A company's branch offices need somewhere to keep their servers, and most have no server room. We want a modular micro data center: a closed row of cabinets that holds the servers together with their own power, cooling and monitoring. It stands in an ordinary indoor room at 15 to 25 °C that has no air conditioning. Local staff are not technicians. They look in from the front, read a display and open a door. A visiting engineer must be able to change one failed power or cooling unit from the front while the rest keeps running. If cooling is lost, the row must keep the servers alive long enough for an orderly shutdown, with nobody there.

Outdoor condensing units (R410A, 3/8 and 5/8 inch copper lines) and batteries are supplied by others. The row is a mid-priced product: cost matters, but reliability comes first. We expect to sell 300 rows a year.

| Need | Target or limit |
|---|---|
| Width; height | 2,000 mm; 2,500 mm at most |
| Depth up to 2 m height, over handles | 1,700 mm at most |
| Delivery | each section rolls through a 900 x 2,100 mm doorway |
| Mass without servers | 1,000 kg at most |
| Space for servers | 64U or more, 19-inch (EIA-310), 660 mm deep |
| Server mass | 45 kg for each 6U unit |
| Equipment load in any one rack | 1,000 kg |
| Server heat, all cooling running | 13 kW |
| Server heat, one cooling unit out | 6.5 kW |
| Cooling lost, 13 kW | starts unaided, even with the controller dead; exhaust at most 40 K above the room |
| Door opening | 105° or more |
| Stability, row and rolling section | 10° tilt |
| Touch protection | IP20 |
| Mains | 400 V three-phase, 63 A |

## Design

## How many cabinets

Power, cooling and monitoring need 36U: two coolers of 10U, two UPS of 3U, a 6U distribution module, three 1U units and a 1U lamp unit. A 42U cabinet is 2,030 high and rolls at 2,062, so it passes the doorway.

| Layout | Result |
|---|---|
| Two 42U cabinets | 84 − 36 = 48U for servers: too few |
| Two cabinets and two full-height coolers, 300 wide | 68U and 1,800 wide, but changing a cooler means taking the row apart |
| **Three cabinets, 600 wide** | 84U for servers and 6U spare |
| Four cabinets | 2,400 wide: too wide |

The middle cabinet serves the two outer ones. Shelves every 7U take six 6U servers in each outer cabinet, 72U in all, with a blank between them.

## Where the air goes

Cooling the whole room would need a plant that the office lacks, so the air circulates inside. Coolers blow forward behind glass doors, servers draw that air in, and it returns behind them. No panels part the cabinets; only the aisle between them and their doors is divided. Foam baffles and blanking panels stop short cuts past the servers.

The front rails stand 150 behind the frame's front. Between post and rail, 80 mm stays open for air going sideways. One cooler's flow of about 1,900 m³/h, still to be measured, passes each side at 0.53 m³/s / 0.145 m² = 3.7 m/s.

An upright coil 380 high has 0.14 m² of fins and 3.8 m/s through them, which would blow condensate off. Leaning it back 1.1 in 1 gives 0.21 m² and 2.5 m/s. The drip tray, 432 x 590, reaches beyond the coil on every side.

## When cooling stops

Doors that spring open would leave the servers open to anyone. Instead, each bay has two radial fans in a tray above the aisle. They blow room air through 32 slots into the cold side, and warm air lifts a rubber flap on the roof. The slots are 11 wide, so a 12 mm finger does not pass. Together they have 9,680 mm² a tray; 400 m³/h leaves at 11.5 m/s and needs roughly 220 Pa, too much for an ordinary axial fan of this size.

The controller holds a contact closed while all is well. A dead controller or a pulled lead opens it, and the fans start from the UPS.

Six fans at an estimated 200 m³/h carry 13 kW at 13,000 / (0.333 x 1.2 x 1,005) = 32 K. The UPS, taken as 95% efficient, the fans and the small units add some 1.2 kW, or 3 K.

## Carrying 1,000 kg in a rack

Each cabinet is a welded frame of four posts, six beams, base and roof, in 2 mm steel. Four mounting rails hang on twelve M5 screws, 818 N each. With the load shared evenly, a beam sees 718 N x 272 mm / 2,700 mm³ = 72 MPa, well under the yield of mild sheet.

Feet carry the load. Castors beside them, 250 from the centreline, serve for rolling only; the feet lift them 3 mm clear.

## Doors that staff can handle

Six doors, each of about 25 kg, hang on three pins. A slotted stay stops them at 120°. Shut, a door can rise only 3 mm on 12 mm pins, so it cannot be lifted off.

A 100 N gas strut opens each front door. Its lever is 27 mm shut and at most 47 mm, so it gives at most about 5 N m, or 9 N at the handle. It uses 80 of its 100 mm stroke and never acts as the stop.

## Changing units from the front

Each UPS weighs 32 kg and runs out 740 on slides with catches. Coolers slide on fixed angles, and their refrigerant couplings seal as they part. Nothing stops the upper cooler or the distribution module tipping out past its balance point: their angles need a catch short of that, and loose rails to carry them on across the aisle to a server lift, which must take a UPS too. Each cooler fan comes out forwards with four screws, and its shutter stops air running back when it fails.

## Materials and processes

At 900 cabinets a year, stamping dies do not pay. Nearly everything is cut and folded sheet.

| Pieces | Material | Process | What it asks of the shape |
|---|---|---|---|
| Posts, base, roof, beams | steel DC01, 2 mm | turret punch, brake, weld, powder coat | drawn collars for M5 threads; corner reliefs |
| Mounting rails, breaker plate | galvanised steel, 2 mm | turret punch, brake | holes clear of bends |
| Shelves, slide carriers, stays | galvanised steel, 3 mm | laser, brake where folded | plain holes |
| Doors, side panels, cases | steel DC01, 1.5 mm (some 2) | laser, brake, powder coat; fan panel and cooler back by turret | folded edges for stiffness |
| Aisle frames, fan trays | steel DC01, 2 mm | laser or turret, brake, weld, powder coat | clinch nuts or drawn collars |
| Hinge lugs on the frame | steel S235, 8 mm | laser, ream, weld | a round seat for the pin |
| Drip tray | ABS | vacuum forming | 5° draft |
| Flaps, short baffles | EPDM, foam | steel-rule die | flat outlines |

**Bought:** UPS, coils, fans, breakers, controller, touchscreen, camera, locks, struts, slides, glass, feet, castors and pumps.

## Order of assembly

1. Weld and coat the frames; fit feet, castors, rails and baffles.
2. Roll the cabinets together, level and join them.
3. Build coolers, distribution module and lamp unit on the bench, then load them with the other units.
4. Bolt on the aisle frames; fit the fan trays.
5. Fit roof covers and cable troughs, hang and glaze the doors, then fit side panels and camera.
6. Wire, pipe, evacuate, charge and test.

## Check against the brief

| Target | Verdict |
|---|---|
| Width | met: 1,806 over screw heads |
| Height | met: 2,259 over the cable troughs |
| Depth | met: 1,542 over handles; the camera, above 2 m, reaches 171 ahead of the doors |
| Doorway | met: 604 x 2,062, over the foam seals |
| Mass | to be weighed; estimate 800 kg, without the second distribution module and its socket strips |
| Server space | met: 72U on shelves, 740 deep |
| Server mass | to be tested; shelf pairs are meant for 50 kg |
| 1,000 kg a rack | to be tested: screws and beams pass on paper, the base's corners are unproven. Our six shelf pairs take 300 kg; heavier gear needs its own rails |
| 13 kW | to be tested; coils are rated 22 kW together |
| 6.5 kW, one cooler out | to be tested; one coil is rated 11 kW |
| Cooling lost | to be tested; 35 K by estimate |
| Doors | met: 120°, front and rear |
| Tilt | rolling frame met on paper: it tips at atan(238 / 1,050) = 13°, with its centre of mass at mid-height. Row to be tested, with front doors open and a UPS drawn out |
| IP20 | to be tested with the probe |
| Mains | met: 63 A main breaker |
| Cost | not costed |

**Weak spots, accepted unless a change is named**

- Emergency air at full load is enough for a shutdown, not for continued work.
- The emergency fans' supply sheds about 30 W into a steel floor. In free air that floor would run some 23 K above air that may reach 60 °C, so about 83 °C against a limit of 85 °C. But the distribution module's lid lies 4 mm below it, so it will run hotter: the supply needs a heat sink in the incoming room air, and then a test.
- The lower cooler's drain falls only 11 mm to its pump, so the row must be levelled well.
- UPS units, coolers and the distribution module come out to the front, but their cables, pipes and hoses are undone behind the rear door. To meet the brief, each UPS needs touch-safe rear plugs that part as it is drawn, with its breakers and battery switched off first; for the coolers and modules I know no cheap cure, and ask the buyer whether the rear door will do.
- There is only one distribution module, and changing it stops the row. The brief rules that out: the free 6U must take a second one, with its own socket strip in each server cabinet, and the 63 A mains must branch to each module through a switch of its own. How the other loads divide has to be worked out.
- Both network units share one breaker; the second module must feed one of them.

I have yet to put these changes into the model below. I won't release it without the catches and loose rails, the UPS plugs, the second module, the supply's heat sink and the buyer's agreement on the coolers and modules.

design.py (build123d, millimetres) builds the pieces and their assembly, and ends with product, the parts list, where each made piece names the folder of its shop programs. Its other words: bodies: what moves as one, the first standing still; joins: how the copies of a body hold; joints: a tree, each at 0 in the pose drawn; stops: copies that meet at the end of a range; loops: pins that close a linkage; cables: drawn only; order: each copy with the way it comes from, and how far; show: about six seconds of the product at work; limbs: a latch, tab or flap that bends as part of its piece; carries: the load of its use; yearly: how many are made in a year; spec: the ratings, loads, sizes and flows of such a product; tools: tool points with their payload. Part 1 of 4:

FILE: design.py
"""Single-row micro data center: two IT cabinets and one for power and cooling, behind a closed cold aisle."""
from collections import defaultdict
from contextlib import contextmanager
from math import atan2, copysign, cos, degrees, hypot, radians, sin

from build123d import *


# Sheet and screws: bends have an inside radius of one thickness, and a wider one along doors and side panels
T, THICK, SKIN, SKIN_R = 2, 3, 1.5, 2.5
EDGE_R = SKIN_R + SKIN
M5, CLEAR, SCREW_L, PILOT = 5, 5.5, 10, 3.7  # M5 in drawn collars and clinch nuts, tapping screws 4.8 in the cases
DRAWN_H, M3, M6 = 1.8, 3, 6  # a drawn collar lengthens a thread in 2 mm sheet
CLINCH = {M3: (4.2, 6.3, 1.5), M5: (6.4, 8.7, 2), M6: (8.7, 11, 4)}  # self-clinching nuts: hole, body and its height

# Row
CAB_W, CAB_H, DEPTH = 600, 2030, 1500
FOOT_GAP = 35  # room for feet and castors
CABINETS = (-CAB_W, 0, CAB_W)
TOP, MID = FOOT_GAP + CAB_H, FOOT_GAP + CAB_H / 2
DOOR_D, SEAL_GAP, AISLE_D = 24, 4, 272
JAMB_Y = DOOR_D + SEAL_GAP
FRAME_Y = JAMB_Y + AISLE_D
FRAME_D = DEPTH - JAMB_Y - FRAME_Y
FRAME_MID = FRAME_Y + FRAME_D / 2

# Welded frame; y from the frame's middle
POST_W, POST_OUTER, POST_INNER, POST_CUT = 35, 38, 70, 5
PAN_W, BASE_H, ROOF_H = CAB_W - 2 * T, 25, 40
JOINT = CAB_W - PAN_W
PAN_END = CAB_W - 2 * (POST_W - POST_CUT) - 1
FOOT_IN, BLOCK, BLOCK_T, FOOT_M, FOOT_H = 48, 70, 10, 12, 75
FEET = [(i * (PAN_W / 2 - FOOT_IN), j * (FRAME_D / 2 - FOOT_IN)) for i in (-1, 1) for j in (-1, 1)]
CASTOR_IN, CASTOR_H, WHEEL_D, TRAIL = 72, 45, 36, 12  # the feet lift the castors 3 off the floor
CASTORS = [(x, y - copysign(CASTOR_IN, y)) for x, y in FEET]
BEAM_X = CAB_W / 2 - POST_W + T
BEAM_L, BEAM_H, BEAM_W, BEAM_Z = FRAME_D - 92, 50, 22, (-800, 0, 800)
TIE_X, TIE_Y, STRIP_Y, SENSOR_Y = 14, (-330, 330), 450, -480
PANEL_L, PANEL_FLANGE, PANEL_Y, PANEL_DROP = FRAME_D - 2 * POST_OUTER - 6, 18, (-450, 0, 450), 14
HOOK_Y, HOOK_LIP = (-200, 200), 8  # the side panels hang on the upper beams
AISLE_SCREW_X, AISLE_SCREW_Z, TONGUE, TONGUE_X = 17, (-700, 700), 100, (-180, 180)
PIPE_WAY, PUMP, PUMP_EAR, PUMP_X, PUMP_Y = (20, 514), (120, 70, 55), 68, (-100, 70), 404  # on the base
SUCTION_WAYS, LIQUID_WAYS, DRAIN_WAYS = [(0, -70), (0, -25)], [(-20, 20), (20, 20)], [(-20, 60), (20, 60)]  # in the pipe cover
SQUEEZE = 1.5  # foam seals are this much thicker than their gaps, and so lose a third

# Rack: EIA-310, 42U, square holes 9.5 in columns 465.1 apart, at least 450 between the rails
U, UNITS, COLUMN, OPENING, SQUARE, EAR_W = 44.45, 42, 465.1 / 2, 451, 9.5, 482.6
U_HOLES = (6.35, U / 2, U - 6.35)
RACK_Z = MID - UNITS * U / 2
RACK_Y, RACK_D, RAIL_L, RAIL_LEG = 450, 740, 1900, 50  # cold air passes sideways ahead of the rails
RAIL_SCREW_Y, SUPPORT_SCREW_Y, SHELF_Z, FOAM_T = 36, 22, 2.2, 10
PANEL_PLAY, SUPPORT_L = 0.8, RACK_D - 28  # a unit is 44.45 n - 0.8 high

# Roof; y from the frame's middle
COVER_W, COVER_L, COVER_X, COVER_Y, COVER_SCREW = 110, 235, 232, (-278, 154, 454), 107
CABLE_WAY, INLET_D = (80, 190), 32  # the mains enters through a gland M32
VENT_W, VENT_Y, VENT_T, VENT_STRIP, VENT_SLOT_Y = 340, (335, 560), 1, 20, 460
VENT_SCREWS = [(x, VENT_Y[0] + VENT_STRIP / 2) for x in (-120, 120)]
GLAND_W, GLAND_L, GLAND_X, GLAND_Y, GLAND_SCREW = 162, 410, 209, -331, 195
BRUSH_X, BRUSH_L = 105, 366
TROUGH_L, TROUGH_W, TROUGH_H, TROUGH_Y, TROUGH_LIFT = 590, 310, 190, (-271, 169), 4
NOTCH_W, NOTCH_H, NOTCH_X, TROUGH_FLOOR_L, TROUGH_FLOOR_Z = 92, 128, 202, 390, 52
DIVIDER_H = TROUGH_LIFT + TROUGH_H - 8 - TROUGH_FLOOR_Z
TROUGH_FEET = [(x, j * (TROUGH_W / 2 - 22)) for x in (-60, 60) for j in (-1, 1)]

# Aisle frame, fan tray and flap; y from the aisle's middle
AISLE_MID, TRAY_H = JAMB_Y + AISLE_D / 2, 42
AISLE_H, AISLE_END, AISLE_TOP_H = CAB_H - TRAY_H - T, CAB_W - 2 * POST_W - 1, 20
OVERHANG, SIDE_NOTCH_H, SIDE_NOTCH_L = 45, 22, AISLE_D - 40
RIB, RIB_Y, LIGHT, LIGHT_Y = (40, 22), (-45, 45), (400, 16, 8), -92
ROOF_FAN, ROOF_FAN_D, ROOF_FAN_HOLES, ROOF_FAN_BORE, ROOF_FAN_X = 140, 38, 124.5, 4.3, (-108, 108)  # fan 140
LOOP_D, LOOP_W, LOOP_H, LOOP_R, LOOP_SINK, LOOP_X = 5, 45, 30, 8, 6, (-270, 270)
TRAY_SCREW_X, TRAY_SCREW_Z, LEAD_HOLE = (-248, 248), -22, 20
FLAP_T, FLAP_W, FLAP_X, FLAP_ROOT, FLAP_SLIT = 0.5, 210, (-127, 127), -12, 3  # two tongues behind the tray's outlets
OUTLET_W, OUTLETS_EACH, GUARD_BORE = 11, 16, 11  # slots and lead holes that no finger passes

# Camera
ARM_W, ARM_FOOT, ARM_RISE, ARM_LEAN, ARM_Y = 60, 45, 112, 36, -130
CAMERA_D, CAMERA_Y, CANOPY_W = 105, -140, 130
ARM_SCREWS = [(x, 28) for x in (-18, 18)]
CAMERA_LEAD_Y = ARM_Y + ARM_FOOT + 18
CAMERA_SCREWS = [(x, CAMERA_Y) for x in (-40, 40)]

# Doors; z from the door's middle
DOOR_W, STILE_W, RETURN_W, LIP_Y, LIP_W, DOOR_OPEN = 592, 97, 28, 11, 18, 120
GLASS_X, GLASS_T, TAPE_T, TAPE_W, HEAD_GAP = DOOR_W / 2 - STILE_W, 5, 2, 12, 5
DOOR_END = CAB_H / 2 - T
HINGE_IN, HINGE_Z, LUG_T, LEAF_T, LEAF_L, LUG_NECK = 9.5, (-780, 0, 780), 8, 5, 18, 9
HINGE_X = DOOR_W / 2 - HINGE_IN
PIN_D, PIN_L, COLLAR_D, COLLAR_H, SPIGOT_D, PRESS_FIT, LIFT, SHUT_LIFT = 8, 12, 12, 2, 6, 0.025, 14, 3
LOCK_X, LOCK_Z, LOCK_L, LOCK_T, LOCK_BOSS, LOCK_SCREWS = -248, 110, 132, 11, 22, (-30, -100)
CAM_Y, CAM_T, SPINDLE_D, SPINDLE_SQUARE, KEY_Z = JAMB_Y + T, 4, 12, 8, -92
SCREEN_Z, SCREEN_PANEL_H, SCREEN, DISPLAY = 710, 216, (275, 12, 190), (250, 1, 168)
SCREEN_SCREWS = [(x, SKIN, z) for x in (-110, 110) for z in (-70, 70)]
STIFFENER_X, STIFFENER, STIFFENER_L = 218, (30, 20), 2 * (DOOR_END - T)  # tube 30 x 20 x 1.5
STIFFENER_Y = SKIN + STIFFENER[1]
ANCHOR, ANCHOR_Y, BOND_X = (10, 10, 29), 15, 250  # on the lower rail, for the earth lead
ANCHOR_TAP, ANCHOR_DRILL = 11, 14
EARTH_X, EARTH_Y = 170, 130  # the earth screws in the floors
EYE_T, EYE_L, PALM_T, PALM_L = 1.5, 16, 2.3, 26  # ring terminals and cable lugs
ANGLE_LEG, ANGLE_FOOT, ANGLE_HOLE = 22, 28, 17  # welded lugs for the stays and the breaker cover
STAY_W, STAY_DROP, SHOULDER_D, SHOULDER_L, STAY_HOLE = 18, 9, 7, 4, 7.3  # on screws DIN 923 M5
STAY_ON_DOOR, STAY_ON_FRAME = Vector(STIFFENER_X, STIFFENER_Y + ANGLE_HOLE), Vector(0, JAMB_Y + T + ANGLE_HOLE)
STAY_SHUT, PIVOT = STAY_ON_FRAME - STAY_ON_DOOR, Vector(HINGE_X, HINGE_IN)
STAY_L = (PIVOT + (STAY_ON_DOOR - PIVOT).rotate(Axis.Z, DOOR_OPEN) - STAY_ON_FRAME).length - (STAY_HOLE - SHOULDER_D) / 2
STUD_ON_DOOR, BALL_Z, BALL_D, SOCKET_D, SOCKET_END, STUD_L = Vector(240, 11), 20, 10, 15, 25, 8  # angle joints DIN 71802, M6
STRUT_L, STRUT_ANGLE, STRUT_D, ROD_D, ROD_OUT = 300, 37, 15, 6, 27  # the gas strut, with the door shut
STRUT_STROKE, STRUT_SPARE = 100, 10  # the door takes 80 of the stroke
STUD_ON_TRAY = STUD_ON_DOOR + Vector(-STRUT_L, 0).rotate(Axis.Z, -STRUT_ANGLE)  # between the grilles
PANES = {"Pane": (-DOOR_END, DOOR_END), "Lower pane": (-DOOR_END, SCREEN_Z - SCREEN_PANEL_H / 2),
         "Upper pane": (SCREEN_Z + SCREEN_PANEL_H / 2, DOOR_END)}

# Rack units: height in U and depth; y from the rails' front, z from the unit's middle
CASE_W, END_D, CASE_FLANGE, CASE_SCREW = 440, 25, 18, 10
CASE_IN, UPS_W, LID_PLAY = CASE_W - 2 * SKIN, 430, 0.25
COOLER, MODULE, LAMPS, UPS, SLIM, SERVER, BLANK = (10, 780), (6, 350), (1, 200), (3, 757), (1, 340), (6, 740), (6, 12)
COOLER_U, SLIM_U, BLANK_U, UPS_U, MODULE_U, LAMPS_U = (0, 10), (20, 21, 22), 23, (29, 32), 35, 41
SLIDE_Y, SLIDE_H, SLIDE_T, SLIDE_WALL, SLIDE_TRAVEL = (20, 720), 42, 9.5, 1.6, 370  # each of two stages
CATCH_Y, CATCH_L, CATCH_X, CATCH_W = 310, 90, UPS_W / 2 + 3.3, 14
SLIDE_SCREWS = [(y, z) for y in (80, 660) for z in (-13, 13)]  # into the UPS
CARRIER_SCREWS = [(y, z) for y in (100, 640) for z in (-32, 32)]
FAN, FAN_D, FAN_HOLES, FAN_PITCH, FAN_FLANGE = 200, 60, 170, 210, 4
SHUTTER_Z, SHUTTER_X = -160, 3  # from the fan's face
COIL_Y, COIL_W, COIL_D, COIL_H, COIL_LEAN, PAD_T = 470, 421, 130, 380, 1.1, 8  # it leans back 1.1 in 1, for a face of 0.21 m2
COIL_SCREWS = [(COIL_LEAN * z, z) for z in (-120, 120)]
DRIP, DRIP_T, SPIGOT, SPIGOT_Z = (432, 590, 24), 2, 12, 12
TRAY_CLAMP_Y, TRAY_CLAMP_HOLE, PUMP_INLET, TRAP_H = (400, 700), 14, 30, 45
HOSE_D, HOSE_R, HOSE_LAP, OUTFLOW_D, OUTFLOW_R = 14, 70, 15, 10, 40  # hoses to and from the pumps, and bends that leave them open
ELBOW_D, ELBOW_Z, ELBOW_L = 15, 8, 30
PIPE_X, SUCTION_D, LIQUID_D, SUCTION_Z, LIQUID_Z, PIPE_WALL = 185, 15.88, 9.52, 90, -90, 1  # 5/8 and 3/8 inch tube
COIL_GAP = COOLER[0] * U / 2 - SHELF_Z - SKIN - COIL_H / 2
STUB_L, SOCKET_L, VALVE_L, PIPE_END, COUPLING_L, SLEEVE_D = 130, 10, 70, 830, 60, 34
FILTER, FILTER_X, FILTER_SCREW_Z = (360, 8, 420), -30, 202
DRIVE_Y, DRIVE_L, DRIVE_SCREWS = 250, 150, [(0, -50), (0, 50)]
POLE, BREAKER_H, NOSE_H, ROW_Z, ROW_END, DIN_Y = 17.5, 82, 45, 68, 210, 60  # DIN 43880 modules on EN 60715 rail 35 x 7.5
ROWS = {ROW_Z: 6, -ROW_Z: 8}
WAYS = (63, 16, 16, 40, 40, 6,  # amps: mains, two coolers, two UPS inputs, lamps
        40, 40, 63, 6, 32, 6, 6, 32)  # two UPS outputs, bypass, fans, socket strip, network, controller, socket strip
BYPASS, NETWORK = 8, 11
CORD_D = {63: 24, 40: 16, 32: 14, 16: 9, 6: 7}  # cables of 16, 10, 6, 2.5 and 1 mm2
CLIP_D = [CORD_D[amps] * (2 if k == NETWORK else 1) for k, amps in enumerate(WAYS)]  # both network units' cables share a clip
TERMINAL_Y, PRONG, COVER_SCREW_Z = 22, (6, 2, 8), 119
SURGE_X = ROW_END - 3 * POLE * ROWS[ROW_Z] - 2 * POLE
PLATE_Y, PLATE_H, PLATE_SCREW_Y, PLATE_SCREW_Z, DIN_SCREW_X = DIN_Y + 7.5, 200, 14, 80, (-190, 190)
TERMINALS, TERMINAL_PITCH, TERMINAL_Z, TERMINAL_SCREW_X = 7, 50, 26, (-187, 187)  # in two rows, each way five poles of 10
CLIP_Y, CLIP_X, CLIP_T = MODULE[1] + 95, 19, 1.5
BAR, BAR_X, BAR_Z, BAR_SCREW_X, BAR_WAYS, POST_H = (160, 5, 20), 100, 85, (-70, 70), range(-50, 51, 20), 20
LAMP_X, LAMP_D, FUSE_X, FUSE_D = {"Yellow": -125, "Green": -20, "Red": 85}, 22, (135, 163, 191), 12  # IEC 60947-5-1
BOARD, BOARD_AT, BOARD_HOLES, STANDOFF_D, STANDOFF_H = (90, 60, 1.6), (120, 125), (80, 50), 4.2, 6
FAN_PLUGS = (-20, 0, 20)
SUPPLY, SUPPLY_AT, SUPPLY_POSTS = (220, 81, 31), (-88, 130), [(-116, 0), (116, 0)]  # the case's floor carries its heat away

UP, DOWN, RIGHT, LEFT, FRONT, BACK = Rot(), Rot(180, 0, 0), Rot(0, 90, 0), Rot(0, -90, 0), Rot(90, 0, 0), Rot(-90, 0, 0)
FLIP, TURN = Rot(0, 180, 0), Rot(0, 0, 180)
ON, UNDER = (Align.CENTER, Align.CENTER, Align.MIN), (Align.CENTER, Align.CENTER, Align.MAX)


def square(pitch, x=0, y=0, z=0):
    return [(x + i * pitch / 2, y + j * pitch / 2, z) for i in (-1, 1) for j in (-1, 1)]


def fold(plane, points, length, t, inside_r=None):
    """Adds a folded strip, centred on the plane. One face runs through the points, the sheet lies to their left."""
    points = [Vector(p) for p in points]
    left = [Vector(a.Y - b.Y, b.X - a.X).normalized() for a, b in zip(points, points[1:])]
    middle = [p + (a + b) / (1 + a.dot(b)) * t / 2 for p, a, b in zip(points, left[:1] + left, left + left[-1:])]
    with BuildSketch(plane.offset(-length / 2)) as section:
        with BuildLine():
            FilletPolyline(*middle, radius=(inside_r or t) + t / 2)
        trace(line_width=t)
    extrude(section.sketch, amount=length, dir=plane.z_dir)


def channel(plane, width, height, length, t):
    """Adds a channel whose flanges hang down from z = 0."""
    fold(plane, [(width / 2, -height), (width / 2, 0), (-width / 2, 0), (-width / 2, -height)], length, t)


def pan(width, depth, height, t, end=None, y=0):
    """Adds a pan with four flanges down from z = 0 and relieved corners."""
    relief = 2 * t + 1
    channel(Plane.XZ.offset(-y), width, height, depth - 2 * relief, t)
    channel(Plane.YZ.shift_origin((0, y, 0)), depth, height, end or width - 2 * relief, t)


def holes(points, facing, d, reach=2 * T):
    with Locations(*[Pos(p) * facing for p in points]):
        Hole(d / 2, reach)


def drawn_threads(points, facing):
    """M5 holes, each through a collar that stands on the sheet at its point."""
    with Locations(*[Pos(p) * facing for p in points]):
        Cylinder((M5 + T) / 2, DRAWN_H, align=ON)
    holes(points, facing, M5)


def sheet_threads(points):
    """Drawn threads under a sheet whose top is at z = 0."""
    drawn_threads([(x, y, -T) for x, y in points], DOWN)


def flange_threads(width, rows, z):
    """Drawn threads inside both flanges of a channel."""
    for i, facing in ((1, LEFT), (-1, RIGHT)):
        drawn_threads([(i * (width / 2 - T), y, z) for y in rows], facing)


def block(x, y, z, mode=Mode.ADD):
    """A box between the limits given for each axis."""
    with Locations((x[0], y[0], z[0])):
        Box(x[1] - x[0], y[1] - y[0], z[1] - z[0], align=Align.MIN, mode=mode)


def about(size, middle=0):
    return middle - size / 2, middle + size / 2


# ---- Cabinet

def make_post():
    with BuildPart() as post:
        fold(Plane.XY, [(-POST_W, POST_INNER), (-POST_W, 0), (0, 0), (0, POST_OUTER)], CAB_H, T)
        for end in (-1, 1):
            for deep, high in ((POST_CUT, ROOF_H + T), (POST_INNER, BASE_H)):  # the inner flange stands on the base
                block(about(2 * POST_CUT, -POST_W), (0, deep), about(2 * high, end * CAB_H / 2), Mode.SUBTRACT)
            block(about(2 * POST_CUT, -POST_W), (0, 12), about(70, end * LOCK_Z), Mode.SUBTRACT)  # the lock's cam enters here
        with BuildSketch(Plane.YZ.offset(-POST_W)):
            with Locations((POST_INNER - 12, 0)), GridLocations(0, 200, 1, 8):  # for cable ties
                Rectangle(6, 20)
        extrude(amount=T, mode=Mode.SUBTRACT)
        drawn_threads([(-AISLE_SCREW_X, T, z) for z in AISLE_SCREW_Z], BACK)
    return post.part


def make_base():
    with BuildPart() as base:
        pan(PAN_W, FRAME_D, BASE_H, T, PAN_END)
        flange_threads(PAN_W, PANEL_Y, -PANEL_DROP)
        sheet_threads([(x, (TONGUE - FRAME_D) / 2 + 25) for x in TONGUE_X])
        sheet_threads([(i * EARTH_X, DEPTH - EARTH_Y - FRAME_MID) for i in (-1, 1)])
        holes(FEET + CASTORS, UP, FOOT_M + 2)
        with BuildSketch():
            with Locations(PIPE_WAY):  # pipes and drains leave here
                RectangleRounded(*CABLE_WAY, 6, rotation=90)
        extrude(amount=-T, mode=Mode.SUBTRACT)
        sheet_threads([(PIPE_WAY[0] + i * COVER_SCREW, PIPE_WAY[1]) for i in (-1, 1)])
        sheet_threads([(x + i * PUMP_EAR, PUMP_Y) for x in PUMP_X for i in (-1, 1)])
    return base.part


def cover_screws(x=0, y=0, z=0):
    return [(x, y + j * COVER_SCREW, z) for j in (-1, 1)]


ROOF_COVERS = [(i * COVER_X, y) for i in (-1, 1) for y in COVER_Y if (i, y) != (1, COVER_Y[0])]
GLAND_COVER = (COVER_X - GLAND_X, COVER_Y[0] - GLAND_Y)


def make_roof():
    with BuildPart() as roof:
        pan(PAN_W, FRAME_D, ROOF_H, T, PAN_END)
        with BuildSketch():
            with Locations(*ROOF_COVERS):
                RectangleRounded(*CABLE_WAY, 6)
            with Locations((BRUSH_X, GLAND_Y)):
                RectangleRounded(COVER_X + CABLE_WAY[0] / 2 - BRUSH_X, BRUSH_L, 2, align=(Align.MIN, Align.CENTER))
            with Locations((0, VENT_SLOT_Y)), GridLocations(54, 16, 6, 11):  # emergency air leaves here
                SlotOverall(50, 12)
        extrude(amount=-T, mode=Mode.SUBTRACT)
        drawn_threads([p for cover in ROOF_COVERS for p in cover_screws(*cover, -T)], DOWN)
        sheet_threads(VENT_SCREWS)
        sheet_threads([(GLAND_X, GLAND_Y + j * GLAND_SCREW) for j in (-1, 1)])
        sheet_threads([(x, y + middle) for middle in TROUGH_Y for x, y in TROUGH_FEET])
        flange_threads(PAN_W, PANEL_Y, -PANEL_DROP)
        holes([(x, -FRAME_D / 2, TRAY_SCREW_Z) for x in TRAY_SCREW_X], FRONT, CLEAR)
        holes([(0, -FRAME_D / 2, TRAY_SCREW_Z)], FRONT, LEAD_HOLE)
        for x in FLAP_X:  # emergency air enters here
            block(about(FLAP_W + 2 * FLAP_SLIT, x), about(2 * T, -FRAME_D / 2), (-ROOF_H, FLAP_ROOT), Mode.SUBTRACT)
    return roof.part


def make_foot_block():
    with BuildPart() as foot_block:
        with BuildSketch():
            RectangleRounded(BLOCK, BLOCK + CASTOR_IN, 5)
        extrude(amount=-BLOCK_T)
        holes([(0, j * CASTOR_IN / 2) for j in (-1, 1)], UP, FOOT_M, BLOCK_T)
    return foot_block.part


def make_beam():
    with BuildPart() as beam:
        fold(Plane.XZ, [(BEAM_W, BEAM_H / 2), (0, BEAM_H / 2), (0, -BEAM_H / 2), (BEAM_W, -BEAM_H / 2)], BEAM_L, T)
        rails = (RACK_Y + RAIL_SCREW_Y - FRAME_MID, RACK_Y + RACK_D - RAIL_SCREW_Y - FRAME_MID)
        drawn_threads([(T, y, 0) for y in (*rails, STRIP_Y, SENSOR_Y)], RIGHT)
        for j, facing in ((1, DOWN), (-1, UP)):
            drawn_threads([(TIE_X, y, j * (BEAM_H / 2 - T)) for y in TIE_Y], facing)
    return beam.part


TIE_SCREWS = [(i * (CAB_W / 2 - BEAM_X - TIE_X), 0, T) for i in (-1, 1)]


def make_joining_plate():
    with BuildPart() as plate:
        with BuildSketch():
            RectangleRounded(66, 30, 3)
            with Locations(*[p[:2] for p in TIE_SCREWS]):
                SlotOverall(9, CLEAR + 0.5, mode=Mode.SUBTRACT)
        extrude(amount=T)
    return plate.part

def make_mounting_rail():
    with BuildPart() as rail:
        fold(Plane.XY, [(OPENING / 2 - BEAM_X, 0), (0, 0), (0, RAIL_LEG)], RAIL_L, T)
        with BuildSketch(Plane.XZ):
            with Locations(*[(COLUMN - BEAM_X, (u - UNITS / 2) * U + z) for u in range(UNITS) for z in U_HOLES]):
                Rectangle(SQUARE, SQUARE)
        extrude(amount=-T, mode=Mode.SUBTRACT)
        heights = [(u - UNITS / 2) * U for u in range(1, UNITS)]
        drawn_threads([(0, SUPPORT_SCREW_Y, z) for z in heights if all(abs(z - beam) > BEAM_H / 2 for beam in BEAM_Z)], RIGHT)
        holes([(0, RAIL_SCREW_Y, z) for z in BEAM_Z], RIGHT, CLEAR)
    return rail.part


SUPPORT_X = BEAM_X - T
SUPPORT_SCREWS = [(SUPPORT_X - THICK, j * (RACK_D / 2 - SUPPORT_SCREW_Y), U) for j in (-1, 1)]


def support(shelf, lip=0):
    """Shelf, side guide and screw leg; a pair carries 50 kg."""
    guide, step, under = OPENING / 2 + THICK + 0.5, 18, shelf - THICK
    section = [(guide - 34, under), (guide, under), (guide, step), (SUPPORT_X, step), (SUPPORT_X, U + 10)]
    with BuildPart() as rail:
        fold(Plane.XZ, [(guide - 34, -lip)] + section if lip else section, SUPPORT_L, THICK)
        holes(SUPPORT_SCREWS, RIGHT, CLEAR)
    return rail.part


def make_support_rail():  # takes full-height gear (EIA-310); its lip, in the free U below, holds down the tail of the next unit
    return support(PANEL_PLAY / 2, U - 2)


def make_case_rail():  # for the coolers and the distribution module
    return support(SHELF_Z)


def make_slide_carrier():  # z from the U line under its screws
    face, step = UPS_W / 2 + SLIDE_T + THICK, U / 2
    with BuildPart() as carrier:
        fold(Plane.XZ, [(face, -U / 2 - 42), (face, step), (SUPPORT_X, step), (SUPPORT_X, U + 10)], SUPPORT_L, THICK)
        holes(SUPPORT_SCREWS + [(face, y - RACK_D / 2, z - U / 2) for y, z in CARRIER_SCREWS], RIGHT, CLEAR)
    return carrier.part


FOAM_Z = (BASE_H - CAB_H / 2, CAB_H / 2 - T)


def make_side_foam():
    with BuildPart() as foam:
        block((0, PAN_W / 2 - BEAM_X), (0, FOAM_T), FOAM_Z)
        for z in BEAM_Z:  # a tongue fills the beam's hollow
            block((0, BEAM_W), (0, FOAM_T), about(BEAM_H, z), Mode.SUBTRACT)
            block((T, BEAM_W), (0, FOAM_T), about(BEAM_H - 2 * T, z))
    return foam.part


def make_cross_foam(low, high, leads=()):
    with BuildPart() as foam:
        block(about(2 * (BEAM_X - 2 * T)), (0, FOAM_T), (low, high))
        if leads:
            holes(leads, FRONT, LEAD_HOLE, FOAM_T)
    return foam.part


def make_sill_foam():
    return make_cross_foam(FOAM_Z[0], -UNITS * U / 2)


def make_head_foam():
    return make_cross_foam(UNITS * U / 2, FOAM_Z[1], [(0, 0, CAB_H / 2 + TRAY_SCREW_Z)])


def make_bay_seal():  # between neighbours: along the roofs, along the bases, and between the side foams
    with BuildPart() as seal:
        for top in (FOAM_Z[0], CAB_H / 2):
            block((0, SQUEEZE * JOINT), about(FRAME_D - 2 * POST_OUTER), about(20, top - PANEL_DROP))
        block((0, SQUEEZE * JOINT), about(FOAM_T, RACK_Y + T + FOAM_T / 2 - FRAME_MID), about(CAB_H - 2 * PANEL_DROP))
    return seal.part


PANEL_SCREWS = [(0, y, z) for y in PANEL_Y for z in (FOAM_Z[0] - PANEL_DROP, CAB_H / 2 - PANEL_DROP)]
PANEL_FOLD_H, PANEL_GAP = CAB_H - 2 * (ROOF_H + HOOK_LIP + 2), (FRAME_D - PANEL_L) / 2 - POST_OUTER


def make_side_panel():
    half = PANEL_L / 2
    with BuildPart() as panel:
        fold(Plane.XY, [(-PANEL_FLANGE, -half), (0, -half), (0, half), (-PANEL_FLANGE, half)], PANEL_FOLD_H, SKIN, SKIN_R)
        block((-SKIN, 0), about(PANEL_L - 2 * EDGE_R - 2), about(CAB_H))
        holes(PANEL_SCREWS, RIGHT, CLEAR + 1)
    return panel.part


def make_panel_hook():
    reach = PAN_W / 2 - BEAM_X + 2
    with BuildPart() as hook:
        fold(Plane.XZ, [(-reach, -HOOK_LIP), (-reach, 0), (0, 0), (0, 25)], 40, T)
    return hook.part


# ---- Roof fittings

def make_cable_cover():
    with BuildPart() as cover:
        with BuildSketch():
            RectangleRounded(COVER_W, COVER_L, 3)
        extrude(amount=T)
        holes(cover_screws(), UP, CLEAR)
    return cover.part


def make_inlet_cover():
    with BuildPart() as cover:
        add(make_cable_cover())
        Hole(INLET_D / 2 + 0.25)
    return cover.part


def make_pipe_cover():  # fits the base's opening and those of the roof
    with BuildPart() as cover:
        add(make_cable_cover())
        holes(SUCTION_WAYS, UP, SLEEVE_D)
        holes(LIQUID_WAYS + DRAIN_WAYS, UP, LEAD_HOLE)
    return cover.part


def vent_sheet(end, t):
    with BuildPart() as sheet:
        block(about(VENT_W), (VENT_Y[0], end), (0, t))
        holes(VENT_SCREWS, UP, CLEAR)
    return sheet.part


def make_vent_flap():  # its weight keeps the roof's slots shut until the emergency fans lift it
    return vent_sheet(VENT_Y[1], VENT_T)


def make_vent_strip():
    return vent_sheet(VENT_Y[0] + VENT_STRIP, T)


def make_gland_plate():
    with BuildPart() as plate:
        with BuildSketch():
            RectangleRounded(GLAND_W, GLAND_L, 3)
            with Locations(GLAND_COVER):
                RectangleRounded(*CABLE_WAY, 6, mode=Mode.SUBTRACT)
        extrude(amount=T)
        holes(cover_screws(*GLAND_COVER), UP, CLINCH[M5][0])
        holes([(0, j * GLAND_SCREW) for j in (-1, 1)], UP, CLEAR)
    return plate.part


def make_trough_wall():
    """The front wall of a trough; the rear one is the same, turned."""
    y = -TROUGH_W / 2
    with BuildPart() as wall:
        with BuildSketch(Plane.XZ.offset(-y)):
            with Locations((0, TROUGH_LIFT + TROUGH_H / 2)):
                RectangleRounded(TROUGH_L, TROUGH_H, 2)
            with Locations(*[(i * NOTCH_X, TROUGH_LIFT + TROUGH_H) for i in (-1, 1)]):
                SlotOverall(2 * NOTCH_H, NOTCH_W, rotation=90, mode=Mode.SUBTRACT)
        extrude(amount=-SKIN)
        fold(Plane.YZ, [(y, 20), (y, 0), (y + 32, 0)], 180, SKIN)  # foot
        holes(TROUGH_FEET, UP, CLEAR + 1)
    return wall.part


def make_trough_floor():
    with BuildPart() as floor:
        channel(Plane.YZ, TROUGH_W - 2 * SKIN, CASE_FLANGE, TROUGH_FLOOR_L, SKIN)
        holes(TROUGH_FEET, UP, 16)  # the driver reaches the walls' screws through these
    return floor.part


def make_trough_divider():
    """Parts the trough into two lanes, for power and for signal cables."""
    with BuildPart() as divider:
        fold(Plane.YZ, [(-SKIN / 2, DIVIDER_H), (-SKIN / 2, 0), (CASE_FLANGE, 0)], TROUGH_FLOOR_L, SKIN)
        fillet(divider.edges().filter_by(Axis.Y).group_by(Axis.Z)[-1], 2)
    return divider.part


def make_camera_bracket():
    rear = -ARM_LEAN - 6
    with BuildPart() as bracket:
        fold(Plane.YZ, [(rear - 8, ARM_RISE), (-ARM_LEAN, ARM_RISE), (0, 0), (ARM_FOOT, 0)], ARM_W, T)
        with BuildSketch(Plane.XY.offset(ARM_RISE)):
            with Locations((0, CAMERA_Y)):
                Circle(CANOPY_W / 2)
                Rectangle(CANOPY_W, rear - CAMERA_Y, align=(Align.CENTER, Align.MIN))
            with Locations((0, rear - 24)):
                RectangleRounded(ARM_W, 24, 3, mode=Mode.SUBTRACT)
        extrude(amount=T)
        holes(ARM_SCREWS + [(x, y, ARM_RISE) for x, y in CAMERA_SCREWS], UP, CLEAR)
    return bracket.part


# ---- Aisle

def make_aisle_end():
    """Closes the aisle at an end of the row. The driver reaches its screws through the holes in its front flange."""
    half = AISLE_D / 2
    with BuildPart() as end:
        fold(Plane.XY, [(-POST_W, -half), (0, -half), (0, half), (-POST_W, half)], AISLE_H, T)
        holes([(-AISLE_SCREW_X, 0, z + (CAB_H - AISLE_H) / 2) for z in AISLE_SCREW_Z], BACK, CLEAR + 1, half)
    return end.part


def make_aisle_side():
    """A side between two bays; the top plate stands clear above it, on its corners."""
    with BuildPart() as side:
        add(make_aisle_end())
        block((-T, 0), about(SIDE_NOTCH_L), (AISLE_H / 2 - SIDE_NOTCH_H, AISLE_H / 2), Mode.SUBTRACT)
    return side.part


def tie_slots(x, rows, count=4):
    with Locations(*[(i * x, y) for i in (-1, 1) for y in rows]), GridLocations(28, 0, count, 1):
        SlotOverall(18, 9)


def corner_slots(y):
    """Adds the holes along the front of the aisle's floor and top, and the slots for cable ties at their corners."""
    tie_slots(225, (y - 12, y + 12))
    with Locations((0, y)), GridLocations(74, 0, 4, 1):
        Circle(3)


def make_aisle_floor():
    half = AISLE_D / 2
    with BuildPart() as floor:
        channel(Plane.XZ, PAN_W, BASE_H + T, AISLE_D - 10, T)
        fold(Plane.YZ, [(half + TONGUE, 0), (-half, 0), (-half, -BASE_H - T)], AISLE_END, T)
        with BuildSketch():
            corner_slots(36 - half)
            tie_slots(185, [half + 45], 3)
            with Locations(*[(i * PAN_W / 2, half + TONGUE) for i in (-1, 1)]):  # clears the front feet
                Rectangle(2 * (FOOT_IN + 18), 2 * (TONGUE - FOOT_IN + 18))
            with Locations(*[(x, half + TONGUE / 2 + 25) for x in TONGUE_X]):
                SlotOverall(18, CLEAR + 0.5)
        extrude(amount=-T, mode=Mode.SUBTRACT)
        sheet_threads([(EARTH_X, EARTH_Y - AISLE_MID)])
    return floor.part


def make_floor_rib():  # two of them let the aisle floor carry a person
    with BuildPart() as rib:
        channel(Plane.YZ, *RIB, PAN_W - 4 * T, T)
    return rib.part


def make_aisle_top():
    """A slotted plate that lies on the sides, and overhangs them at the rear."""
    half = AISLE_D / 2
    with BuildPart() as top:
        fold(Plane.YZ, [(half + OVERHANG, 0), (-half, 0), (-half, -AISLE_TOP_H)], AISLE_END, T)  # the overhang is narrowed to pass the posts
        block(about(CAB_W), (2 * T + 1 - half, half), (-T, 0))
        with BuildSketch():
            corner_slots(52 - half)
            tie_slots(210, [half + OVERHANG / 2])
            with Locations((0, 18 - half)), GridLocations(32, 0, 16, 1):
                SlotOverall(24, 5)
        extrude(amount=-T, mode=Mode.SUBTRACT)
    return top.part


TRAY_LEAD = (0, AISLE_D / 2, TRAY_SCREW_Z)
TRAY_SCREWS = [(x, AISLE_D / 2, TRAY_SCREW_Z) for x in TRAY_SCREW_X]
ARM_NUTS = [(x, y + ARM_Y, -T) for x, y in ARM_SCREWS]
STRUT_NUT = (STUD_ON_TRAY.X, STUD_ON_TRAY.Y - AISLE_MID, -T)


def make_inlet_flap():  # pinched between tray and roof; its tongues hang shut until the emergency fans lift them
    with BuildPart() as flap:
        block(about(AISLE_END), (AISLE_D / 2 - FLAP_T, AISLE_D / 2), (FLAP_T - TRAY_H, -2 * T))
        for x in FLAP_X:
            for i in (-1, 1):
                block(about(FLAP_SLIT, x + i * (FLAP_W + FLAP_SLIT) / 2), about(AISLE_D), (-TRAY_H, FLAP_ROOT), Mode.SUBTRACT)
        holes(TRAY_SCREWS, BACK, CLEAR + 1)
        holes([TRAY_LEAD], BACK, LEAD_HOLE + 3)
    return flap.part


def make_fan_tray():
    """With the aisle's top under it, a duct: its fans blow room air out through its rear flange, ahead of the racks."""
    with BuildPart() as tray:
        pan(CAB_W, AISLE_D - FLAP_T, TRAY_H, T, y=-FLAP_T / 2)
        with BuildSketch(Plane.XZ.offset(-AISLE_D / 2)):  # outlets
            with Locations(*[(x, FLAP_ROOT) for x in FLAP_X]), GridLocations(OUTLET_W + T, 0, OUTLETS_EACH, 1):
                Rectangle(OUTLET_W, TRAY_H + FLAP_ROOT - 2.5, align=(Align.CENTER, Align.MAX))
        extrude(amount=FLAP_T + T, mode=Mode.SUBTRACT)
        with BuildSketch() as grille:
            for r in range(24, ROOF_FAN // 2, 10):
                gap = degrees(6 / r)
                SlotArc(CenterArc((0, 0), r, gap, 90 - 2 * gap), 8)
        for x in ROOF_FAN_X:
            extrude([Pos(x, 0) * Rot(0, 0, a) * slot for a in range(45, 360, 90) for slot in grille.faces()], amount=T, both=True, mode=Mode.SUBTRACT)
            holes(square(ROOF_FAN_HOLES, x), UP, CLEAR + 0.5)
        holes([(x, j * LOOP_W / 2) for x in LOOP_X for j in (-1, 1)], UP, LOOP_D + 0.3)
        holes(ARM_NUTS, UP, CLINCH[M5][0])
        holes([STRUT_NUT], UP, CLINCH[M6][0])
        holes([(0, CAMERA_LEAD_Y)], UP, LEAD_HOLE)
        holes(TRAY_SCREWS, BACK, CLINCH[M5][0])
        holes([TRAY_LEAD], BACK, LEAD_HOLE + 3)
    return tray.part


def make_loop():
    with BuildPart() as loop:
        with BuildLine(Plane.YZ):
            FilletPolyline((-LOOP_W / 2, -LOOP_SINK), (-LOOP_W / 2, LOOP_H), (LOOP_W / 2, LOOP_H), (LOOP_W / 2, -LOOP_SINK), radius=LOOP_R)
        with BuildSketch(Plane((0, -LOOP_W / 2, -LOOP_SINK))):
            Circle(LOOP_D / 2)
        sweep()
    return loop.part


# ---- Doors

def door_edge(side):
    """The side flange and the return that carries the seal."""
    return [(side * DOOR_W / 2, 0), (side * DOOR_W / 2, DOOR_D), (side * (DOOR_W / 2 - RETURN_W), DOOR_D)]


def stile_section(side):
    return ([(side * (GLASS_X - LIP_W), LIP_Y), (side * GLASS_X, LIP_Y), (side * GLASS_X, 0)] + door_edge(side))[::side]


def hinge_notches():
    """The return lies close under the frame's lugs, so that the door lifts off only when it is open."""
    for z in HINGE_Z:
        block((HINGE_X - LUG_NECK - 1, DOOR_W / 2), (EDGE_R, DOOR_D), (z - LUG_T - SHUT_LIFT, z + 1), Mode.SUBTRACT)
        block((DOOR_W / 2 - EDGE_R, DOOR_W / 2), (0, DOOR_D), (z - LUG_T - LIFT - 2, z + 1), Mode.SUBTRACT)
        block((DOOR_W / 2 - RETURN_W, DOOR_W / 2), (EDGE_R, DOOR_D), about(2, z), Mode.SUBTRACT)  # parts the return for the brake


def lock_holes():
    holes([(LOCK_X, 0, LOCK_Z)], FRONT, LOCK_BOSS + 0.5)
    holes([(LOCK_X, 0, LOCK_Z + z) for z in LOCK_SCREWS], FRONT, CLEAR)


def make_hinge_stile():
    with BuildPart() as stile:
        fold(Plane.XY, stile_section(1), 2 * DOOR_END, SKIN, SKIN_R)
        hinge_notches()
    return stile.part


def make_lock_stile():
    with BuildPart() as stile:
        fold(Plane.XY, stile_section(-1), 2 * DOOR_END, SKIN, SKIN_R)
        lock_holes()
    return stile.part


def make_rear_door():
    with BuildPart() as door:
        fold(Plane.XY, door_edge(-1)[::-1] + door_edge(1), 2 * DOOR_END, SKIN, SKIN_R)
        hinge_notches()
        lock_holes()
    return door.part


def make_door_rail():
    flange = DOOR_W - 2 * RETURN_W - 0.4
    with BuildPart() as rail:
        with BuildSketch():
            RectangleRounded(DOOR_W, DOOR_D, EDGE_R, align=(Align.CENTER, Align.MIN))
            with Locations((0, DOOR_D)):
                Rectangle(flange + 2 * T, 5 * T, mode=Mode.SUBTRACT)
        extrude(amount=T)
        fold(Plane.YZ, [(10, 0), (DOOR_D, 0), (DOOR_D, 25)], flange, T)
    return rail.part


HEAD_NUT = (-STUD_ON_DOOR.X, STUD_ON_DOOR.Y, T)


def make_head_rail():
    """The top rail of a front door, which carries the gas strut's ball stud."""
    with BuildPart() as rail:
        add(make_door_rail())
        holes([HEAD_NUT], UP, CLINCH[M6][0])
    return rail.part


def make_door_stiffener():  # keeps the door from twisting
    with BuildPart() as stiffener:
        with BuildSketch():
            RectangleRounded(*STIFFENER, 2 * SKIN)
            offset(amount=-SKIN, mode=Mode.SUBTRACT)
        extrude(amount=STIFFENER_L / 2, both=True)
    return stiffener.part


def angle_lug(width, t, hole, at=ANGLE_HOLE):
    with BuildPart() as lug:
        fold(Plane.YZ, [(0, ANGLE_LEG), (0, 0), (ANGLE_FOOT, 0)], width, t)
        holes([(0, at)], UP, hole)
    return lug.part


def make_stay_lug():
    return angle_lug(STIFFENER[0], THICK, M5)


def make_door_stay():  # the end of its slot stops the open door
    slot = STAY_SHUT.length - 8
    with BuildPart() as stay:
        with BuildSketch():
            with Locations((STAY_L / 2, 0)):
                SlotCenterToCenter(STAY_L, STAY_W)
            with Locations(((slot + STAY_L) / 2, 0)):
                SlotCenterToCenter(STAY_L - slot, STAY_HOLE, mode=Mode.SUBTRACT)
            Circle(STAY_HOLE / 2, mode=Mode.SUBTRACT)
        extrude(amount=THICK)
    return stay.part


def make_door_anchor():
    with BuildPart() as anchor:
        Box(*ANCHOR, align=ON)
        with Locations((0, 0, ANCHOR[2])):
            Hole(M5 / 2, ANCHOR_TAP)
            Hole(2.1, ANCHOR_DRILL)
    return anchor.part


def make_screen_panel():
    half, flange = SCREEN_PANEL_H / 2, LIP_Y
    with BuildPart() as panel:
        fold(Plane.YZ, [(flange, half), (0, half), (0, -half), (flange, -half)], 2 * (GLASS_X - SKIN_R), SKIN)
        holes(SCREEN_SCREWS, FRONT, CLEAR)
        holes([(0, 0, 0)], FRONT, 30)
    return panel.part


def make_frame_lug():
    """Its neck stays 3 degrees clear of the open door's face."""
    swing = radians(DOOR_OPEN + 3)
    stop = (HINGE_IN - EDGE_R) * cos(swing) + (HINGE_IN - SKIN) * sin(swing)
    root, nose, heel = JAMB_Y - HINGE_IN, 7.5, 8
    with BuildPart() as lug:
        with BuildSketch():
            Circle(nose)
            Polygon((-nose, 0), (stop, 0), (stop, root - 5), (heel, root - 5), (heel, root), (-LUG_NECK, root), align=None)
        extrude(amount=-LUG_T)
        Hole(SPIGOT_D / 2)
    return lug.part


def make_hinge_pin():
    """Its spigot is knurled, and pressed into the frame lug."""
    with BuildPart() as pin:
        Cylinder((SPIGOT_D + PRESS_FIT) / 2, LUG_T, align=UNDER)
        Cylinder(COLLAR_D / 2, COLLAR_H, align=ON)
        Cylinder(PIN_D / 2, COLLAR_H + PIN_L, align=ON)
        chamfer(pin.edges().sort_by(Axis.Z)[-1], 1.5)
        chamfer(pin.edges().sort_by(Axis.Z)[0], 0.4)
    return pin.part

def make_door_lug():
    inside = HINGE_IN - SKIN
    with BuildPart() as lug:
        with BuildSketch():
            with Locations((inside, -inside)):
                RectangleRounded(LEAF_L, DOOR_D - 2 * SKIN, SKIN_R + 0.5, align=(Align.MAX, Align.MIN))
        extrude(amount=LEAF_T)
        Hole(PIN_D / 2 + 0.25)
    return lug.part


# ---- Cases of the rack units

def body_h(case):
    return case[0] * U - 2 * SHELF_Z


def ear_z(case):
    return [j * (case[0] * U / 2 - U_HOLES[0]) for j in (-1, 1)]


def lid_y(case):
    return END_D + 40, case[1] - END_D - 40


def case_side(case, fixings=()):
    """A right side with its rack ear (EIA-310); the left one is the same, upside down."""
    height, x = case[0] * U - PANEL_PLAY, CASE_IN / 2
    with BuildPart() as side:
        fold(Plane.XY, [(x, 10), (x, -SKIN), (EAR_W / 2, -SKIN)], height, SKIN)
        block((x, x + SKIN), (5, case[1]), about(body_h(case)))
        with BuildSketch(Plane.XZ):
            with Locations(*{(COLUMN, round(j * (case[0] * U / 2 - z), 3)) for j in (-1, 1) for z in U_HOLES}):
                SlotOverall(9, 7)
        extrude(amount=SKIN, mode=Mode.SUBTRACT)
        lids = [(y, body_h(case) / 2 - CASE_SCREW) for y in lid_y(case)]
        holes([(x, y, j * z) for y, z in (*lids, *fixings) for j in (-1, 1)], RIGHT, CLEAR)
    return side.part


def case_pan(case, play=0):
    """Adds the floor or, with play, the lid between the two ends."""
    middle = (case[1] - SKIN) / 2
    channel(Plane.XZ.offset(-middle), CASE_IN - 2 * play, CASE_FLANGE, case[1] + SKIN - 2 * END_D - 4 * play, SKIN)
    holes([(0, y, -CASE_SCREW) for y in lid_y(case)], RIGHT, PILOT, CASE_IN)


def case_end(case, t=SKIN):
    pan(CASE_IN, body_h(case), END_D, t)


def plain_pan(case, play=0):
    with BuildPart() as sheet:
        case_pan(case, play)
    return sheet.part


BLANK_SCREW_Z = [j * (BLANK[0] - 1) * U / 2 for j in (-1, 1)]


def make_blanking_panel():  # keeps the cold air from passing the free bay
    half = (BLANK[0] * U - PANEL_PLAY) / 2
    with BuildPart() as panel:
        fold(Plane.YZ, [(BLANK[1], half), (-SKIN, half), (-SKIN, -half), (BLANK[1], -half)], CASE_W, SKIN)
        block(about(EAR_W), (-SKIN, 0), about(2 * half - 8))
        holes([(i * COLUMN, 0, z) for i in (-1, 1) for z in BLANK_SCREW_Z], FRONT, 7.5)
    return panel.part


FANS = square(FAN_PITCH)
POWER_Z, TRAY_Z = 30, SKIN + TAPE_T - body_h(COOLER) / 2
DRAIN_Z, RIM_Z = TRAY_Z + SPIGOT_Z, TRAY_Z + DRIP[2] + 0.1  # the clamps just meet the trimmed rim
TRAY_CLAMP_SCREWS = [(y, RIM_Z + TRAY_CLAMP_HOLE) for y in TRAY_CLAMP_Y]


def make_cooler_side():
    return case_side(COOLER, [(COIL_Y + y, z) for y, z in COIL_SCREWS] + [(DRIVE_Y, DRIVE_SCREWS[0][1])] + TRAY_CLAMP_SCREWS)


def make_cooler_pan():
    return plain_pan(COOLER)


def make_cooler_lid():
    return plain_pan(COOLER, LID_PLAY)


def make_fan_panel():
    """Each fan comes out of it to the front, with its guard."""
    with BuildPart() as panel:
        case_end(COOLER, T)
        holes(FANS, UP, FAN + 2)
        drawn_threads([p for x, y, _ in FANS for p in square(FAN_HOLES, x, y, -T)], DOWN)
    return panel.part


COOLER_LEADS = [(PIPE_X, -z) for z in (LIQUID_Z, POWER_Z)]


def make_cooler_back():
    with BuildPart() as back:
        case_end(COOLER)
        with BuildSketch():
            with Locations((FILTER_X, 0)), GridLocations(14, 96, 24, 4):
                SlotOverall(90, 10, rotation=90)
        extrude(amount=-SKIN, mode=Mode.SUBTRACT)
        holes([(FILTER_X, j * FILTER_SCREW_Z) for j in (-1, 1)], UP, PILOT)
        holes(COOLER_LEADS, UP, LEAD_HOLE)
        holes([(PIPE_X, -SUCTION_Z)], UP, SLEEVE_D)
        holes([(PIPE_X, -DRAIN_Z)], UP, SPIGOT + 2)
    return back.part


def basin(inset):
    """The drip tray as a solid, smaller all round by the inset."""
    with BuildPart() as solid:
        with BuildSketch(Plane.XY.offset(DRIP[2])):
            RectangleRounded(DRIP[0] - 2 * inset, DRIP[1] - 2 * inset, 15 - inset)
        extrude(amount=inset - DRIP[2], taper=5)
        fillet(solid.faces().sort_by(Axis.Z)[0].edges(), 6 - inset)
    return solid.part


def make_drip_tray():
    with BuildPart() as tray:
        add(basin(0))
        add(basin(DRIP_T), mode=Mode.SUBTRACT)
        holes([(PIPE_X, DRIP[1] / 2, SPIGOT_Z)], BACK, SPIGOT, 3 * DRIP_T)
    return tray.part


def make_tray_clamp():  # screwed to the cooler's side, it holds the drip tray down by its rim
    return angle_lug(30, SKIN, PILOT, TRAY_CLAMP_HOLE)


def slant(x):
    """Adds a slice of the leaning coil between these limits."""
    with BuildSketch(Plane.YZ.offset(x[0])) as section:
        Polygon(*[((j * COIL_LEAN * COIL_H + i * COIL_D) / 2, j * COIL_H / 2) for i, j in ((-1, -1), (1, -1), (1, 1), (-1, 1))], align=None)
    extrude(section.sketch, amount=x[1] - x[0])


def make_coil_pad():  # keeps the coil's cold ends off the case, and air from passing them
    with BuildPart() as pad:
        slant(about(PAD_T))
        holes([(0, y, z) for y, z in COIL_SCREWS], RIGHT, 16, PAD_T)
    return pad.part


def pipe(d, start):
    with BuildPart() as tube:
        Cylinder(d / 2, PIPE_END - start, align=ON)
        Hole(d / 2 - PIPE_WALL)
    return tube.part


SUCTION_Y, VALVE_Y = (COIL_Y + COIL_LEAN * z + STUB_L - SOCKET_L for z in (SUCTION_Z, LIQUID_Z))
LIQUID_Y = VALVE_Y + VALVE_L - SOCKET_L


def make_suction_pipe():
    return pipe(SUCTION_D, SUCTION_Y)


def make_liquid_pipe():
    return pipe(LIQUID_D, LIQUID_Y)


COVER_SCREWS = [(i * (CASE_IN / 2 - ANGLE_HOLE), -SKIN, j * COVER_SCREW_Z) for i in (-1, 1) for j in (-1, 1)]
TERMINAL_X = [((TERMINALS - 1) / 2 - k) * TERMINAL_PITCH for k in range(TERMINALS)]
OUTLETS = {k: (TERMINAL_X[k % TERMINALS], 1 if k < TERMINALS else -1) for k in range(len(WAYS)) if k != BYPASS}  # x and row of each way's terminals
BOND_Z = 10 - BAR_Z


def make_module_side():
    return case_side(MODULE, [(PLATE_Y + PLATE_SCREW_Y, PLATE_SCREW_Z)])


def make_module_pan():
    return plain_pan(MODULE)


def make_module_lid():
    return plain_pan(MODULE, LID_PLAY)


def make_module_front():
    """The breakers' cover, screwed on from the front."""
    half, flange = body_h(MODULE) / 2, END_D - SKIN
    with BuildPart() as front:
        fold(Plane.YZ, [(flange, half), (-SKIN, half), (-SKIN, -half), (flange, -half)], CASE_IN - 4 * LID_PLAY, SKIN)
        for z, left in ((ROW_Z, SURGE_X - 2 * POLE), (-ROW_Z, -ROW_END)):
            block((left - 0.4, ROW_END + 0.4), (-SKIN, 0), about(NOSE_H + 1.5, z), Mode.SUBTRACT)
        holes(COVER_SCREWS, FRONT, CLEAR + 1)
    return front.part


def make_cover_lug():
    return angle_lug(16, T, CLINCH[M5][0])


def make_cable_shelf():  # a clip on it takes the pull of each cable off its terminals
    with BuildPart() as shelf:
        channel(Plane.XZ.offset(-MODULE[1] - 55), 420, 15, 110, T)
        holes([(x + row * CLIP_X, CLIP_Y) for x, row in OUTLETS.values()], UP, CLINCH[M5][0])
    return shelf.part


def make_module_back():
    with BuildPart() as back:
        case_end(MODULE)
        for z in (-TERMINAL_Z, TERMINAL_Z):
            block(about(TERMINALS * TERMINAL_PITCH + 1), about(31, z), (-SKIN, 0), Mode.SUBTRACT)
            holes([(x, z) for x in TERMINAL_SCREW_X], UP, PILOT)
        holes([(0, -BOND_Z)], UP, LEAD_HOLE)
        holes([(i * BAR_X + x, BAR_Z) for i in (-1, 1) for x in BAR_SCREW_X], UP, CLEAR)
    return back.part


def make_breaker_plate():
    with BuildPart() as plate:
        channel(Plane.XZ, CASE_IN, 24, PLATE_H, T)
        with BuildSketch():
            RectangleRounded(CASE_IN - 24, 48, 8)  # both rows' wires bend into this
        extrude(amount=-T, mode=Mode.SUBTRACT)
        sheet_threads([(x, z) for x in DIN_SCREW_X for z in ROWS])
        flange_threads(CASE_IN, (-PLATE_SCREW_Z, PLATE_SCREW_Z), -PLATE_SCREW_Y)
    return plate.part


def make_busbar():  # neutral and earth
    with BuildPart() as bar:
        Box(BAR[0], BAR[2], BAR[1], align=ON)
        holes([(x, 0) for x in BAR_SCREW_X], UP, CLEAR, BAR[1])
        holes([(x, 0) for x in BAR_WAYS], UP, M5, BAR[1])
    return bar.part


def make_lamp_side():
    return case_side(LAMPS)


def make_lamp_lid():
    return plain_pan(LAMPS, LID_PLAY)


BOARD_POSTS = [(i * BOARD_HOLES[0] / 2, j * BOARD_HOLES[1] / 2) for i in (-1, 1) for j in (-1, 1)]
STANDOFFS, SUPPLY_NUTS = ([(at[0] + x, at[1] + y) for x, y in posts] for at, posts in ((BOARD_AT, BOARD_POSTS), (SUPPLY_AT, SUPPLY_POSTS)))


def make_lamp_floor():
    with BuildPart() as floor:
        case_pan(LAMPS)
        holes([(-x, y) for x, y in STANDOFFS], UP, STANDOFF_D)
        holes([(-x, y) for x, y in SUPPLY_NUTS], UP, CLINCH[M3][0])
    return floor.part


def make_lamp_front():
    with BuildPart() as front:
        case_end(LAMPS)
        holes([(x, 0) for x in LAMP_X.values()], UP, LAMP_D + 0.3)
        holes([(x, 0) for x in FUSE_X], UP, FUSE_D + 0.3)
    return front.part


LAMP_LEADS = (45, 120)


def make_lamp_back():
    with BuildPart() as back:
        case_end(LAMPS)
        holes([(x, 0) for x in LAMP_LEADS], UP, LEAD_HOLE)
    return back.part


def make_fan_board():  # switches the emergency fans
    with BuildPart() as board:
        Box(*BOARD, align=ON)
        holes(BOARD_POSTS, UP, 3.2)
    return board.part


# ---- Bought parts

def pan_screw(d, length, head_d, head_h, tip=0.4):
    with BuildPart() as screw:
        Cylinder(d / 2, length, align=UNDER)
        Cylinder(head_d / 2, head_h, align=ON)
        chamfer(screw.edges().sort_by(Axis.Z)[-1], head_h / 2)
        chamfer(screw.edges().sort_by(Axis.Z)[0], tip)
        with Locations((0, 0, head_h)), PolarLocations(0, 2, angular_range=180):
            Box(0.8 * d, 0.18 * d, head_h / 2, align=UNDER, mode=Mode.SUBTRACT)
    return screw.part


def ring(outside, bore, height):
    with BuildPart() as part:
        Cylinder(outside / 2, height, align=ON)
        Hole(bore / 2)
    return part.part


def slab(x, y, z):
    with BuildPart() as part:
        block(x, y, z)
    return part.part


def make_cage_nut():
    with BuildPart() as cage:
        Box(12, 12, 6, align=UNDER)
        Box(SQUARE, SQUARE - 1, T - 0.2, align=ON)
        Hole(3)
    return cage.part


def make_grommet(bore):
    with BuildPart() as grommet:
        for z, lip in ((0, 4), (-T, 0), (-2 * T, 1.5)):
            add(Pos(0, 0, z) * ring(LEAD_HOLE + lip, bore, T))
    return grommet.part


def make_ring_terminal():
    with BuildPart() as terminal:
        Cylinder(5, EYE_T, align=ON)
        block((-EYE_L, -4), about(4), (0, EYE_T))
        block((-EYE_L, -7), about(4), (0, 4))
        Hole(CLEAR / 2)
    return terminal.part
